**Background**

Histology and teaching laboratories stain microscope slides in small batches. They need a reusable bench staining jar (a Coplin jar) with a screw cap, which holds the slides upright and apart in stain, fixative or rinse.

**Goals**

- Take five slides singly, or ten in back-to-back pairs, with the cap shut. Slides follow ISO 8037-1 or 3 x 1 inch: 75 to 76.2 mm long, 25 to 26 wide, 1.0 to 1.2 thick.
- Keep sample faces off the jar and off neighbouring slides.
- Cover at least 50 mm of each slide, using at most 40 ml of liquid with five slides.
- Let gloved fingers take slides out without forceps.
- Lose no more than 5% of the liquid over a weekend. Leakproof transport is not required.
- Open and close within 1.5 turns, open at 1 N m or less, and survive overtightening to 2 N m.
- Recover from a 20 degree tilt when filled and capped.

**Constraints**

- At most 65 mm across, 130 mm high when capped, and 70 g empty.
- It is used in staining trays with sides 80 mm high. The hand that turns the cap must work above that edge.
- Resists water-based stains, ethanol, dilute bleach and detergent, and autoclaving at 121 °C for 20 minutes with the cap off.
- White, like the rest of our laboratory range.
- 50,000 a year, at a works cost of at most €1.50 packed.
- We are a medium-sized laboratory-ware firm with a toolroom, machining, plastics moulding, blow moulding, thermoforming, welding, printing and packing. Regular suppliers provide glassware, rubber seals, sheet-metal parts, wire goods and cartons.

## Design

**What the slides and the tray fix**

Two heights start the layout. A gloved finger and thumb need something to pinch, so I let a 76 mm slide stand 8 mm out of the mouth; a 75 mm one stands 7. The cap must turn above an 80 mm tray edge, and the capped jar may be 130 mm high. I put the rim at 98.6 mm. The slide floor is then at 98.6 + 8 - 76 = 30.6 mm, and the cap's lowest edge at 92.6, which leaves 12.6 mm over the tray for fingers. A floor close to the bench would sink the cap behind the tray's side. A lift-out rack would also bring slides within reach, but it is another piece to pay for and it takes up liquid.

Stain volume decides the shape of the well. Five slots take a stack about 26 by 24 mm, whose corners lie 17.6 mm from the axis. A round well would need a 36 mm bore, which is 1,018 mm² before ribs. I choose a nearly square well, 27 by 28 mm at the floor, which is 756 and needs less stain for the same cover. Less its ribs it averages about 727 mm², so 59 mm of depth holds 43 ml, or 35 ml of liquid with five slides in it.

The outside is square too. A round column with 2.5 mm of wall at the well's corners would have over 8 mm behind the middle slot, which would sink and cool slowly. The flats also give the other hand something to hold against the cap. The column widens from 33.5 mm across flats at the bench to 38 at the neck.

Filled and capped, the centre of mass is about 63 mm up. The column alone would tip at atan(16.75/63) = 15 degrees. A 58.5 mm foot, bearing at a radius of 28.75, tips at about 25.

**Slots that touch only the edges**

A pair of 1.2 mm slides is 2.4 thick, so each slot is 2.6 wide at the floor. The pitch is 5.3 mm. Slides that lean together touch first at their tops: I work out about 0.3 mm between two centred single ones, and I don't want a closer pitch.

That leaves dividers 2.7 thick at the root, four on each slotted wall. Their flanks fall away by 5 degrees towards the nose, so a slide meets them only at its edges. The two outer slots have a plain wall on one side. There I add two spacers a wall, which bear outside the middle 22 mm of a centred slide.

The well opens upwards with draft, and in its upper part with the column. At the entry, 89.5 mm up, the slot bottoms are 28.9 apart. A 25 mm slide pushed fully to one side still has 1 mm behind the far divider, because the dividers reach in to 19 mm apart there. Above that, a 30 degree funnel over each slot steers the slide in. Neighbouring funnels meet in ridges, so the dividers have no flat tops for a slide to stand on.

**Closing a round mouth over a square well**

The cap has a domed top because the slides stand proud, and a cap screwed down on a slide can break the glass. The worst case is a 76.2 x 25 mm outer slide that leans outward and is pushed aside at once. Its top corner, 106.8 mm up, then lies 15.3 mm along the slot and 13.0 across, which is 20.1 from the axis. A dome that sprang straight from the top of the skirt, 115 mm up at its crown, would be 2 mm too low there. I stand the dome on an upright wall of 3.5 mm and put the crown at 120. That leaves about 2.8 mm above the corner, and still 1.6 if the slots move out to a pitch of 5.8, which brings the corner to 20.7.

The cap needs enough thread in a short skirt, yet must close within 1.5 turns. Over 5.2 mm of engagement, a single start of 2 mm pitch takes 2.6 turns. A single start of 4 mm pitch takes 1.3, but has only 1.3 ridges engaged. Two starts at 2 mm pitch give a lead of 4 mm, 1.3 turns and 2.6 ridges. The thread is 50.5 mm in diameter and 0.9 deep. Its lead angle is about 1.5 degrees, far below the friction angle, so the cap stays where it is set.

For the seal I compare a rubber ring, a bare rim and a moulded lip. The ring costs a purchase and an assembly step, and stain collects behind it. A bare rim depends on closing torque, which plastic relaxes away. I mould a lip into the cap, 0.7 mm thick at its tip and 5.2 long, which dips 3 mm into a mouth tapered by 10 degrees a side. The thread draws it down the taper and bends it in by 0.15 mm a side. It first touches 0.15/tan 10° = 0.85 mm before the stop, which is 77 degrees of turn. The hoop strain is 0.15/22.2 = 0.7%, or some 9.5 MPa at a modulus of 1,400 MPa. Then a step in the cap lands on the rim, as stop and second seal. The neck is wider than the column, so the skirt has no face below it to land on.

**Material, and moulding a thick column**

Glass of this volume, about 68 ml, would weigh 170 g. Polyethylene is too close to its melting point at 121 °C. Polymethylpentene would serve, but costs several times as much as polypropylene. White polypropylene meets the heat and the listed reagents, and suits both pieces. At 50,000 a year and €1.50, two injection mouldings with no bought parts are the obvious route.

The jar's dividers set its walls. A rib thicker than about three quarters of its wall shows as sink, so 2.7 mm asks for 3.6 or more. The slotted walls are 4 to 4.5 mm and the plain ones 3.5, close enough to cool together. They cool slowly, and I accept that cycle time. One grooved core forms the well, with 0.5 degrees of draft. It leaves through the mouth, so the mouth must be wider than the well's corners: they lie at a radius of 21.1 mm at the top, and the mouth's narrowest is 21.9. Two side halves form the column, shoulder and neck thread. They part across the column's corners, so the flats need no draft of their own. The shoulder slopes by 10 degrees, outside to draw and inside to drain.

Below the floor the column is cored out from underneath. Left solid it would add some 20 ml, or 18 g, and take the jar with its cap past 70 g. The gate is central under the floor, so the plastic reaches all four walls together and doesn't push the long core aside. The floor is 4 mm thick to keep feeding them. A hot tip would leave no sprue, but the tool costs more; I take a cold sprue, clipped and drilled back to a cupped stub that leaves the floor whole.

The cap parts and is gated at the widest line of the bead round its lower edge, away from dome and seal. Its threaded core unscrews. The 210 fine knurls run along the pull.

**Order of work**

Mould both pieces, clip and drill the jar's sprue, and leave them two days to finish shrinking. Check for short ribs, sink and flash on the rim, and gauge the slots with paired slides. Then hold the jar by its flats, screw the cap on lightly, and pack.

**Check against the brief**

- *Ten slides, cap shut:* met. An outer slide that leans outward and is pushed aside at once still has about 2.8 mm of air above its top corner.
- *Sample faces:* centred neighbours stay about 0.3 mm apart at the tops. Two single 25 mm slides pushed to the same side and twisted towards each other can touch at a top corner, above the stain. Spacers keep off the middle 22 mm of a centred outer slide. If a 25 mm one is pushed fully aside, they can touch about 1 mm inside that field at the floor and 2 near the entry. Met for centred slides, missed in those two positions. The slots need a wider pitch, still to be worked out, which uses some of the 5 ml of stain in hand and brings the well's corners nearer the mouth. The spacers must run out to the slotted walls, and their faces must fall away towards the middle as the dividers' flanks do, and reach in as far, so that an outer slide touches only at its edges. Both changes put more plastic into the dividers and the well's corners, which must still be checked for sink against the walls behind them.
- *Liquid:* met, 35 ml covering 59 mm.
- *Gloved fingers:* not yet shown. Slides stand 7 mm or more above the rim, but only 4.3 mm apart, or 2.9 in thick pairs. To be tried with gloves on a full jar before the new pitch is fixed.
- *Evaporation:* to be tested.
- *Turns:* met, 1.3.
- *Opening torque:* I estimate 0.7 N a mm at the lip. Round 139 mm that is 98 N; at a friction of 0.3 and a 22.2 mm radius it makes 0.65 N m, and about 0.8 with the thread. That leaves out the step's clamp on the rim. Closed by hand at 1.4 N m, as I assume, the cap takes about 1.3 to open: missed. The lip must press less, and the cap needs a marked closing torque below 1 N m; both are still to be worked out, and hold up release. High friction could pass 1 N m. To be tested.
- *2 N m:* met by calculation. At a friction of 0.2 it clamps with about 200 N, which is 1.5 MPa on the 0.9 mm wide rim contact and about 2 MPa of hoop stress in the skirt. Creep is to be tested.
- *Tilt:* met, about 25 degrees with five slides and 24 with ten.
- *Size and mass:* met, 58.5 mm across, 120 high and about 62 g (68 ml at 0.905 g/ml).
- *Tray:* met, 12.6 mm above its edge.
- *Reagents and autoclave:* polypropylene suits them; repeated cycles are to be tested. The shut jar has no vent, so the cap must be off.
- *White:* met.
- *Cost:* not costed. One resin, two pieces, no gasket and a cold sprue serve it, but the jar's slow cycle counts against it. The sum against €1.50 packed, at 50,000 a year, is due before the tools are ordered.

Some weak spots remain. Xylene swells polypropylene over long contact. The jar floats in a deep water bath and needs a rack or weight there. Turned over to drain, the hollow under the floor holds rinse water until it is tipped out.

The model that follows doesn't yet have the wider pitch, the relieved spacers, the lighter lip or the marked closing torque. All four hold up its release; the first two are cut into the jar's core.

design.py (build123d, millimetres) builds the pieces and their assembly, and ends with product, the parts list, where each made piece names the folder of its shop programs. Its other words: bodies: what moves as one, the first standing still; joints: a tree, each at 0 in the pose drawn; after: joints that move first; holds_by: the pair that keeps a setting, or hand, or load; loose: taken away before the rest moves; stops: copies that meet at the end of a range; order: each copy with the way it comes from, and how far; show: about six seconds of the product at work; comes_out: pulls right out; prop: only held or worked on; yearly: how many are made in a year; spec: the ratings, loads, sizes and flows of such a product; lead: screwed in along its way; fills: oil, gas, sand, potting or vacuum in a vessel, not drawn.

FILE: design.py
"""Coplin staining jar with a domed screw cap: two polypropylene mouldings."""
from math import radians, tan

from build123d import *


HEIGHT = 120
DRAFT = 0.5  # degrees, on ribs and cores

# Slides to ISO 8037-1 or 3 x 1 inch, whose ends stand out of the mouth for the fingers
SLIDE_L, SLIDE_W, SLIDE_T, SLIDE_PROUD = 76, 26, 1, 8

# Jar
WALL, PLAIN_WALL, SLOT_WALL = 2.5, 3.5, 4.5  # of foot and shoulder; of the well's plain sides; behind the slots, at most
FOOT_D, FOOT_H, FOOT_FLAT_D, FOOT_BLEND = 58.5, 5.4, 38, 0.8
FOOT_RIM_H, FOOT_RIM_R, FOOT_EDGE = 1.4, 1.5, 0.5
COLUMN_LOW, COLUMN_HIGH, CORNER_R = 33.5, 38, 4.5  # across flats at the bench and at the neck
NECK_Z = 91.5
SHOULDER_SLOPE = 10  # degrees: it drains, and draws from the side halves of the mould
SILL_Z, SILL_R = NECK_Z + WALL, 0.6  # where the shoulder meets the mouth
RIM_Z, MOUTH_D, SEAT_ANGLE = 98.6, 45.4, 10  # the mouth is the taper seat of the seal
FLOOR_Z, FLOOR_T, FLOOR_R = RIM_Z + SLIDE_PROUD - SLIDE_L, 4, 0.4  # the floor is thick enough to feed the well's walls
POCKET_W, POCKET_R = 29.4, 1.2  # cores out the column under the floor
GATE_Z, GATE_D = FLOOR_Z - FLOOR_T, 5.5  # root of the sprue
STUB_H, SPRUE_DRILL = 1.8, 6  # the drill's point ends in a stub, at the underside of the floor

# Slots, each for one slide or two back to back; sizes at the floor
SLOTS, SLOT_PITCH, SLOT_W, SLOT_R = 5, 5.3, 2.6, 0.5
SLOT_SPAN, GUIDE_H = 27, 28  # the slide slot's 26.3 to 27.5 between bottoms holds to this height; above, they open with the column
RIB_GAP, RIB_R, RIB_RELIEF = 18, 1, 5  # the dividers' flanks fall away by 5 degrees, so that they touch only a slide's edges
SPACER_GAP, SPACER_T = 21.4, 1.6  # spacers bear beside the outer slides' 22 wide sample field; a ramp leads up to each
FUNNEL_Z, FUNNEL_L, FUNNEL_ANGLE = 89.5, 28, 30  # lead-in of each slot

# Closure: a shallow right-hand thread to no bottle standard, 50.5 x 2 with two starts
THREAD_D, PITCH, STARTS, THREAD_DEPTH, TURNS, LEAD_IN = 50.5, 2, 2, 0.9, 1.3, 0.4
LEAD = STARTS * PITCH
THREAD_TOP = RIM_Z - LEAD_IN

# Cap, from the lower edge of its bead
CAP_Z = 93.3
CAP_WALL = 2
SKIRT_D, SKIRT_H, SKIRT_DRAFT, SKIRT_R = 54.8, 9.5, 1, 2.5
BEAD_D, BEAD_H = 57, 1.6
DOME_D, CROWN_R, CROWN_ANGLE, CAP_BLEND = 47, 35, 28, 0.4
DOME_WALL_H = 3.5  # upright wall that lifts the dome clear of an outer slide which leans
KNURLS, KNURL_R, KNURL_PROUD, KNURL_H = 210, 0.38, 0.15, 5.4
LIP_T, LIP_R, LIP_DIP = 0.7, 0.3, 3  # thin sealing lip, and how deep it goes into the mouth
LIP_SQUEEZE = 0.15  # a side: the thread draws the lip down the seat, which bends it in by this much
GROOVE_W = 1  # frees the lip from the step, which then lands on the rim as stop and second seal
CEILING, STEP_Z = SKIRT_H - CAP_WALL, RIM_Z - CAP_Z
CAP_THREAD_Z = THREAD_TOP - TURNS * LEAD - CAP_Z
MOUTH_Z, BEAD_ARC = CAP_THREAD_Z - LEAD_IN, 162  # under the bead the skirt slopes down to the start of the thread

ON_BASE = (Align.CENTER, Align.CENTER, Align.MIN)


def slope(degrees):
    return tan(radians(degrees))


def column_width(z):
    return COLUMN_LOW + (COLUMN_HIGH - COLUMN_LOW) * z / NECK_Z


def seat_radius(z):
    return MOUTH_D / 2 - (RIM_Z - z) * slope(SEAT_ANGLE)


def well_plan(z):
    """The well at height z: dividers on the slotted walls and spacers on the plain ones, all rounded at root and nose."""
    lean = (z - FLOOR_Z) * slope(DRAFT)
    bottom, plain = max(SLOT_SPAN / 2 + lean, column_width(z) / 2 - SLOT_WALL), column_width(z) / 2 - PLAIN_WALL
    root = SLOT_PITCH - SLOT_W - 2 * lean + (2 * bottom - SLOT_SPAN) * slope(RIB_RELIEF)
    guide = ((SLOTS - 1) * SLOT_PITCH + SLOT_W) / 2 + lean
    ramp, back = SPACER_GAP / 2 + lean / 2, SPACER_GAP / 2 + SPACER_T - lean
    with BuildSketch() as plan:
        Rectangle(2 * bottom, 2 * plain)
        with PolarLocations(bottom, 2), GridLocations(0, SLOT_PITCH, 1, SLOTS - 1):
            Trapezoid(root, bottom - RIB_GAP / 2 - lean, 90 - RIB_RELIEF, rotation=90, align=(Align.CENTER, Align.MIN), mode=Mode.SUBTRACT)
        for x, y in [(1, 1), (-1, 1), (-1, -1), (1, -1)]:
            spacer = [(ramp + guide - plain, plain), (ramp, guide), (back, guide), (back, plain)]
            Polygon([(x * u, y * v) for u, v in spacer[::x * y]], align=None, mode=Mode.SUBTRACT)
        fillet([v for v in plan.vertices() if abs(v.X) < bottom - SLOT_R and abs(v.Y) < plain - SLOT_R], RIB_R - lean)
        fillet([v for v in plan.vertices() if abs(v.X) > bottom - SLOT_R or abs(v.Y) > plain - SLOT_R], SLOT_R)
    return plan.sketch


def make_jar():
    foot_r, flat_r, neck_r, sill_r = FOOT_D / 2, FOOT_FLAT_D / 2, THREAD_D / 2, seat_radius(SILL_Z)
    cone = slope(SHOULDER_SLOPE)
    with BuildPart() as jar:
        # Convex foot
        with BuildSketch(Plane.XZ) as foot:
            with BuildLine():
                Polyline((flat_r, FOOT_H), (0, FOOT_H), (0, 0), (foot_r, 0), (foot_r, FOOT_RIM_H))
                TangentArc((flat_r, FOOT_H), (foot_r, FOOT_RIM_H), tangent=(1, 0))
            make_face()
            fillet(foot.vertices().sort_by_distance((foot_r, FOOT_RIM_H))[0], FOOT_RIM_R)
            fillet(foot.vertices().sort_by_distance((foot_r, 0))[0], FOOT_EDGE)
        revolve()

        # Tapered square column, blended into the foot
        for z in (FOOT_EDGE, NECK_Z):
            with BuildSketch(Plane.XY.offset(z)):
                RectangleRounded(column_width(z), column_width(z), CORNER_R)
        loft()
        fillet([e for e in jar.edges(Select.NEW) if FOOT_H / 2 < e.center().Z < 2 * FOOT_H], FOOT_BLEND)

        # Shoulder and neck
        with BuildSketch(Plane.XZ):
            Polygon((0, NECK_Z - neck_r * cone), (neck_r, NECK_Z), (neck_r, THREAD_TOP), (neck_r - THREAD_DEPTH, RIM_Z), (0, RIM_Z), align=None)
        revolve()

        # Mouth, with a shoulder that drains into the well
        with BuildSketch(Plane.XZ) as mouth:
            Polygon((0, SILL_Z - sill_r * cone), (sill_r, SILL_Z), (MOUTH_D / 2, RIM_Z), (0, RIM_Z), align=None)
            fillet(mouth.vertices().sort_by_distance((sill_r, SILL_Z))[0], SILL_R)
        revolve(mode=Mode.SUBTRACT)

        # Well
        with BuildPart(mode=Mode.SUBTRACT) as well:
            for z in (FLOOR_Z, FLOOR_Z + GUIDE_H, SILL_Z):
                with BuildSketch(Plane.XY.offset(z)):
                    add(well_plan(z))
            loft(ruled=True)
            fillet(well.edges().group_by(Axis.Z)[0], FLOOR_R)

        # Funnels over the slots, which meet in a ridge along each divider
        with BuildSketch(Plane.XY.offset(FUNNEL_Z)), GridLocations(0, SLOT_PITCH, 1, SLOTS):
            RectangleRounded(FUNNEL_L, SLOT_W, SLOT_R)
        extrude(amount=SILL_Z - FUNNEL_Z, taper=-FUNNEL_ANGLE, mode=Mode.SUBTRACT)

        # Hollow under the foot, which leaves a standing rim
        with BuildSketch(Plane.XZ):
            with BuildLine():
                Polyline((flat_r, FOOT_H - WALL), (0, FOOT_H - WALL), (0, 0), (foot_r - WALL, 0))
                TangentArc((flat_r, FOOT_H - WALL), (foot_r - WALL, 0), tangent=(1, 0))
            make_face()
        revolve(mode=Mode.SUBTRACT)

        # Pocket under the floor
        with BuildPart(mode=Mode.SUBTRACT) as pocket:
            with BuildSketch():
                RectangleRounded(POCKET_W, POCKET_W, CORNER_R - WALL)
            extrude(amount=GATE_Z, taper=DRAFT)
            fillet(pocket.edges().group_by(Axis.Z)[-1], POCKET_R)

        # Stub of the sprue, cupped by the drill
        with Locations((0, 0, GATE_Z - STUB_H)):
            Cylinder(GATE_D / 2, STUB_H, align=ON_BASE)
            Cone(SPRUE_DRILL / 2, 0, STUB_H, align=ON_BASE, mode=Mode.SUBTRACT)
    return jar.part


def make_cap():
    skirt_r, bore_r, dome_r = SKIRT_D / 2, THREAD_D / 2, DOME_D / 2
    top_r = skirt_r - (SKIRT_H - BEAD_H) * slope(SKIRT_DRAFT)
    tip_z, centre = STEP_Z - LIP_DIP, (0, HEIGHT - CAP_Z - CROWN_R)
    tip_r, lean = seat_radius(CAP_Z + tip_z + LIP_R) + LIP_SQUEEZE, (CEILING - tip_z) * slope(DRAFT)
    root_r, step_r = tip_r + lean, tip_r + lean + GROOVE_W
    inset = DOME_WALL_H * slope(DRAFT)
    with BuildPart() as cap:
        with BuildSketch(Plane.XZ) as section:
            with BuildLine():
                # Dome, ledge, skirt and bead
                crown = CenterArc(centre, CROWN_R, 90, -CROWN_ANGLE)
                TangentArc(crown @ 1, (dome_r - inset, SKIRT_H + DOME_WALL_H), tangent=crown % 1)
                Polyline((dome_r - inset, SKIRT_H + DOME_WALL_H), (dome_r, SKIRT_H), (top_r, SKIRT_H), (skirt_r, BEAD_H), (BEAD_D / 2 - BEAD_H / 2, BEAD_H))
                bead = JernArc((BEAD_D / 2 - BEAD_H / 2, BEAD_H), (1, 0), BEAD_H / 2, -BEAD_ARC)
                # Lead-in, threaded bore and step; groove and sealing lip; inside of the dome
                bore = Polyline(bead @ 1, (bore_r + LEAD_IN, MOUTH_Z), (bore_r, CAP_THREAD_Z), (bore_r, STEP_Z), (step_r + lean, STEP_Z))
                lip = Polyline(bore @ 1, (step_r, CEILING), (root_r, CEILING), (tip_r, tip_z), (tip_r - LIP_T, tip_z), (tip_r - LIP_T - lean - inset, CEILING + DOME_WALL_H))
                lining = CenterArc(centre, CROWN_R - CAP_WALL, 90, -CROWN_ANGLE)
                TangentArc(lining @ 1, lip @ 1, tangent=lining % 1)
                Line(lining @ 0, crown @ 0)
            make_face()
            blends = [(dome_r, SKIRT_H), (bore_r, STEP_Z), (step_r, CEILING), (root_r, CEILING)]
            for corner, radius in [((top_r, SKIRT_H), SKIRT_R), ((tip_r, tip_z), LIP_R), *[(corner, CAP_BLEND) for corner in blends]]:
                fillet(section.vertices().sort_by_distance(corner)[0], radius)
        revolve()

        # Knurl
        with BuildSketch(Plane.XY.offset(BEAD_H)):
            with PolarLocations(skirt_r + KNURL_PROUD - KNURL_R, KNURLS):
                Circle(KNURL_R)
        extrude(amount=KNURL_H, taper=SKIRT_DRAFT)
    return cap.part


def make_slide():
    """The user's ware, which the jar holds."""
    with BuildPart() as slide:
        Box(SLIDE_W, SLIDE_T, SLIDE_L, align=ON_BASE)
    return slide.part


if __name__ == "__main__":
    jar, cap, slide = make_jar(), make_cap(), make_slide()
    assembly = Compound(children=[
        Pos(0, 0, 0) * jar,  # Jar-1
        Pos(0, 0, CAP_Z) * cap,  # Cap-1
        *[Pos(0, 0, FLOOR_Z) * place * slide for place in GridLocations(0, SLOT_PITCH, 1, SLOTS)],  # Slide
    ])

UP = [0, 0, 1]
OPEN = round(360 * TURNS)  # degrees, at which the threads part
SEALED = round(360 * LIP_SQUEEZE / slope(SEAT_ANGLE) / LEAD)  # degrees, through which the lip bears on its seat
CAP_LIFT, SLIDE_OUT = 90, 70
CAP_OFF = 360 * CAP_LIFT / LEAD
SLIDES = [f"Slide-{n + 1}" for n in range(SLOTS)]
PICKED = SLIDES[SLOTS // 2]
NECK_THREAD = {"male": True, "d": THREAD_D, "pitch": PITCH, "starts": STARTS, "from": [0, 0, CAP_Z + MOUTH_Z], "to": [0, 0, THREAD_TOP]}
CAP_THREAD = {"male": False, "d": THREAD_D, "pitch": PITCH, "starts": STARTS, "from": [0, 0, CAP_THREAD_Z], "to": [0, 0, THREAD_TOP - CAP_Z]}
ON_CAP = {"joint": "cap", "grip": "Cap-1", "at": [SKIRT_D / 2, 0, CAP_Z + SKIRT_H / 2], "hold": "Jar-1", "by": [["Cap-1", "Jar-1"]], "source": "worked"}
ON_SLIDE = {"joint": PICKED.lower(), "grip": PICKED, "at": [0, 0, RIM_Z + SLIDE_PROUD / 2], "hold": "Jar-1", "by": [], "source": "worked"}
RUNNING = [[5, 700], [SEALED, 5], [OPEN, 5]]  # degrees and N mm: the lip rubs, at a friction of 0.3, until it leaves its seat; then the cap turns freely

product = {
    "name": "Coplin staining jar with domed screw cap",
    "yearly": 50000,
    "pieces": {
        "Jar": {"folder": "jar", "material": "PP", "finish": "white plastic", "threads": [NECK_THREAD]},
        "Cap": {"folder": "cap", "material": "PP", "finish": "white plastic", "threads": [CAP_THREAD]},
        "Slide": {"bought": "microscope slide 76 x 26 x 1", "material": "glass", "finish": "clear", "grams": 4.9, "prop": True},
    },
    "bodies": {"jar": ["Jar-1"], "cap": ["Cap-1"], **{copy.lower(): [copy] for copy in SLIDES}},
    "joints": [
        {"name": "cap", "type": "screw", "on": "jar", "moves": "cap", "at": [0, 0, RIM_Z], "axis": UP, "pitch": LEAD, "starts": STARTS,
         "range": [0, CAP_OFF], "comes_out": True, "holds_by": ["Cap-1", "Jar-1"]},
        *[{"name": copy.lower(), "type": "slide", "on": "jar", "moves": copy.lower(), "at": [0, 0, FLOOR_Z], "axis": UP,
           "range": [0, HEIGHT + CAP_LIFT], "loose": True, "after": {"cap": CAP_OFF}} for copy in SLIDES],
    ],
    "stops": [{"joint": copy.lower(), "at": 0, "between": [copy, "Jar-1"]} for copy in SLIDES] + [{"joint": "cap", "at": 0, "between": ["Cap-1", "Jar-1"]}],
    # The jar is sold capped and empty; it is the user who puts in slides, five singly or ten in pairs
    "order": [{"put": ["Jar-1"]}, {"put": SLIDES, "from": UP, "travel": SLIDE_OUT}, {"put": ["Cap-1"], "from": UP, "travel": 20, "lead": LEAD, "at": [0, 0, RIM_Z]}],
    "show": [
        {"move": {"cap": OPEN}, "seconds": 1.2},
        {"move": {"cap": CAP_OFF}, "seconds": 0.7},
        {"move": {PICKED.lower(): SLIDE_OUT, SLIDES[0].lower(): SLIDE_OUT / 2}, "seconds": 1.2},
        {"move": {PICKED.lower(): 0, SLIDES[0].lower(): 0}, "seconds": 1.2},
        {"move": {"cap": OPEN}, "seconds": 0.7},
        {"move": {"cap": 0}, "seconds": 1.2},
    ],
    "fills": [{"in": "Jar-1", "of": "water", "litres": 0.035}],  # stain or fixative, for five slides
    "spec": {
        "size": [FOOT_D, FOOT_D, HEIGHT],
        "mates": [["Jar-1", "slide slot"], [PICKED, "slide"]],  # each slot is wider than the single one, to take a pair
        "wetted": ["Jar-1", "Cap-1"],
        "meets": ["water", "ethanol", "bleach", "autoclave"],
        "range_c": [0, 121],  # autoclaved with the cap off: the shut jar has no vent
        "loads": [{"joint": "cap", "newton_metres": 2}],  # overtightening, with the cap on the rim
        "acts": [
            {"act": "screw cap open", **ON_CAP, "from": 0, "to": OPEN, "curve": [[0, 0], [2, 800], *RUNNING]},
            {"act": "thin pick", **ON_SLIDE, "from": 0, "to": SLIDE_OUT, "curve": [[0, 0.05], [SLIDE_OUT, 0.05]]},
            {"act": "lower slide into slot", **ON_SLIDE, "from": SLIDE_OUT, "to": 0, "curve": [[SLIDE_OUT, -0.05], [0, -0.05]]},
            {"act": "screw cap close", **ON_CAP, "from": OPEN, "to": 0, "curve": [*RUNNING[::-1], [0, 1400]]},
            {"act": "lift", "mate": "bench", "grip": "Jar-1", "at": [0, -column_width(HEIGHT / 2) / 2, HEIGHT / 2], "curve": [[0, 0.8], [50, 0.8]], "source": "worked"},  # dry, with five slides; filled it is 1.2 N
        ],
    },
}
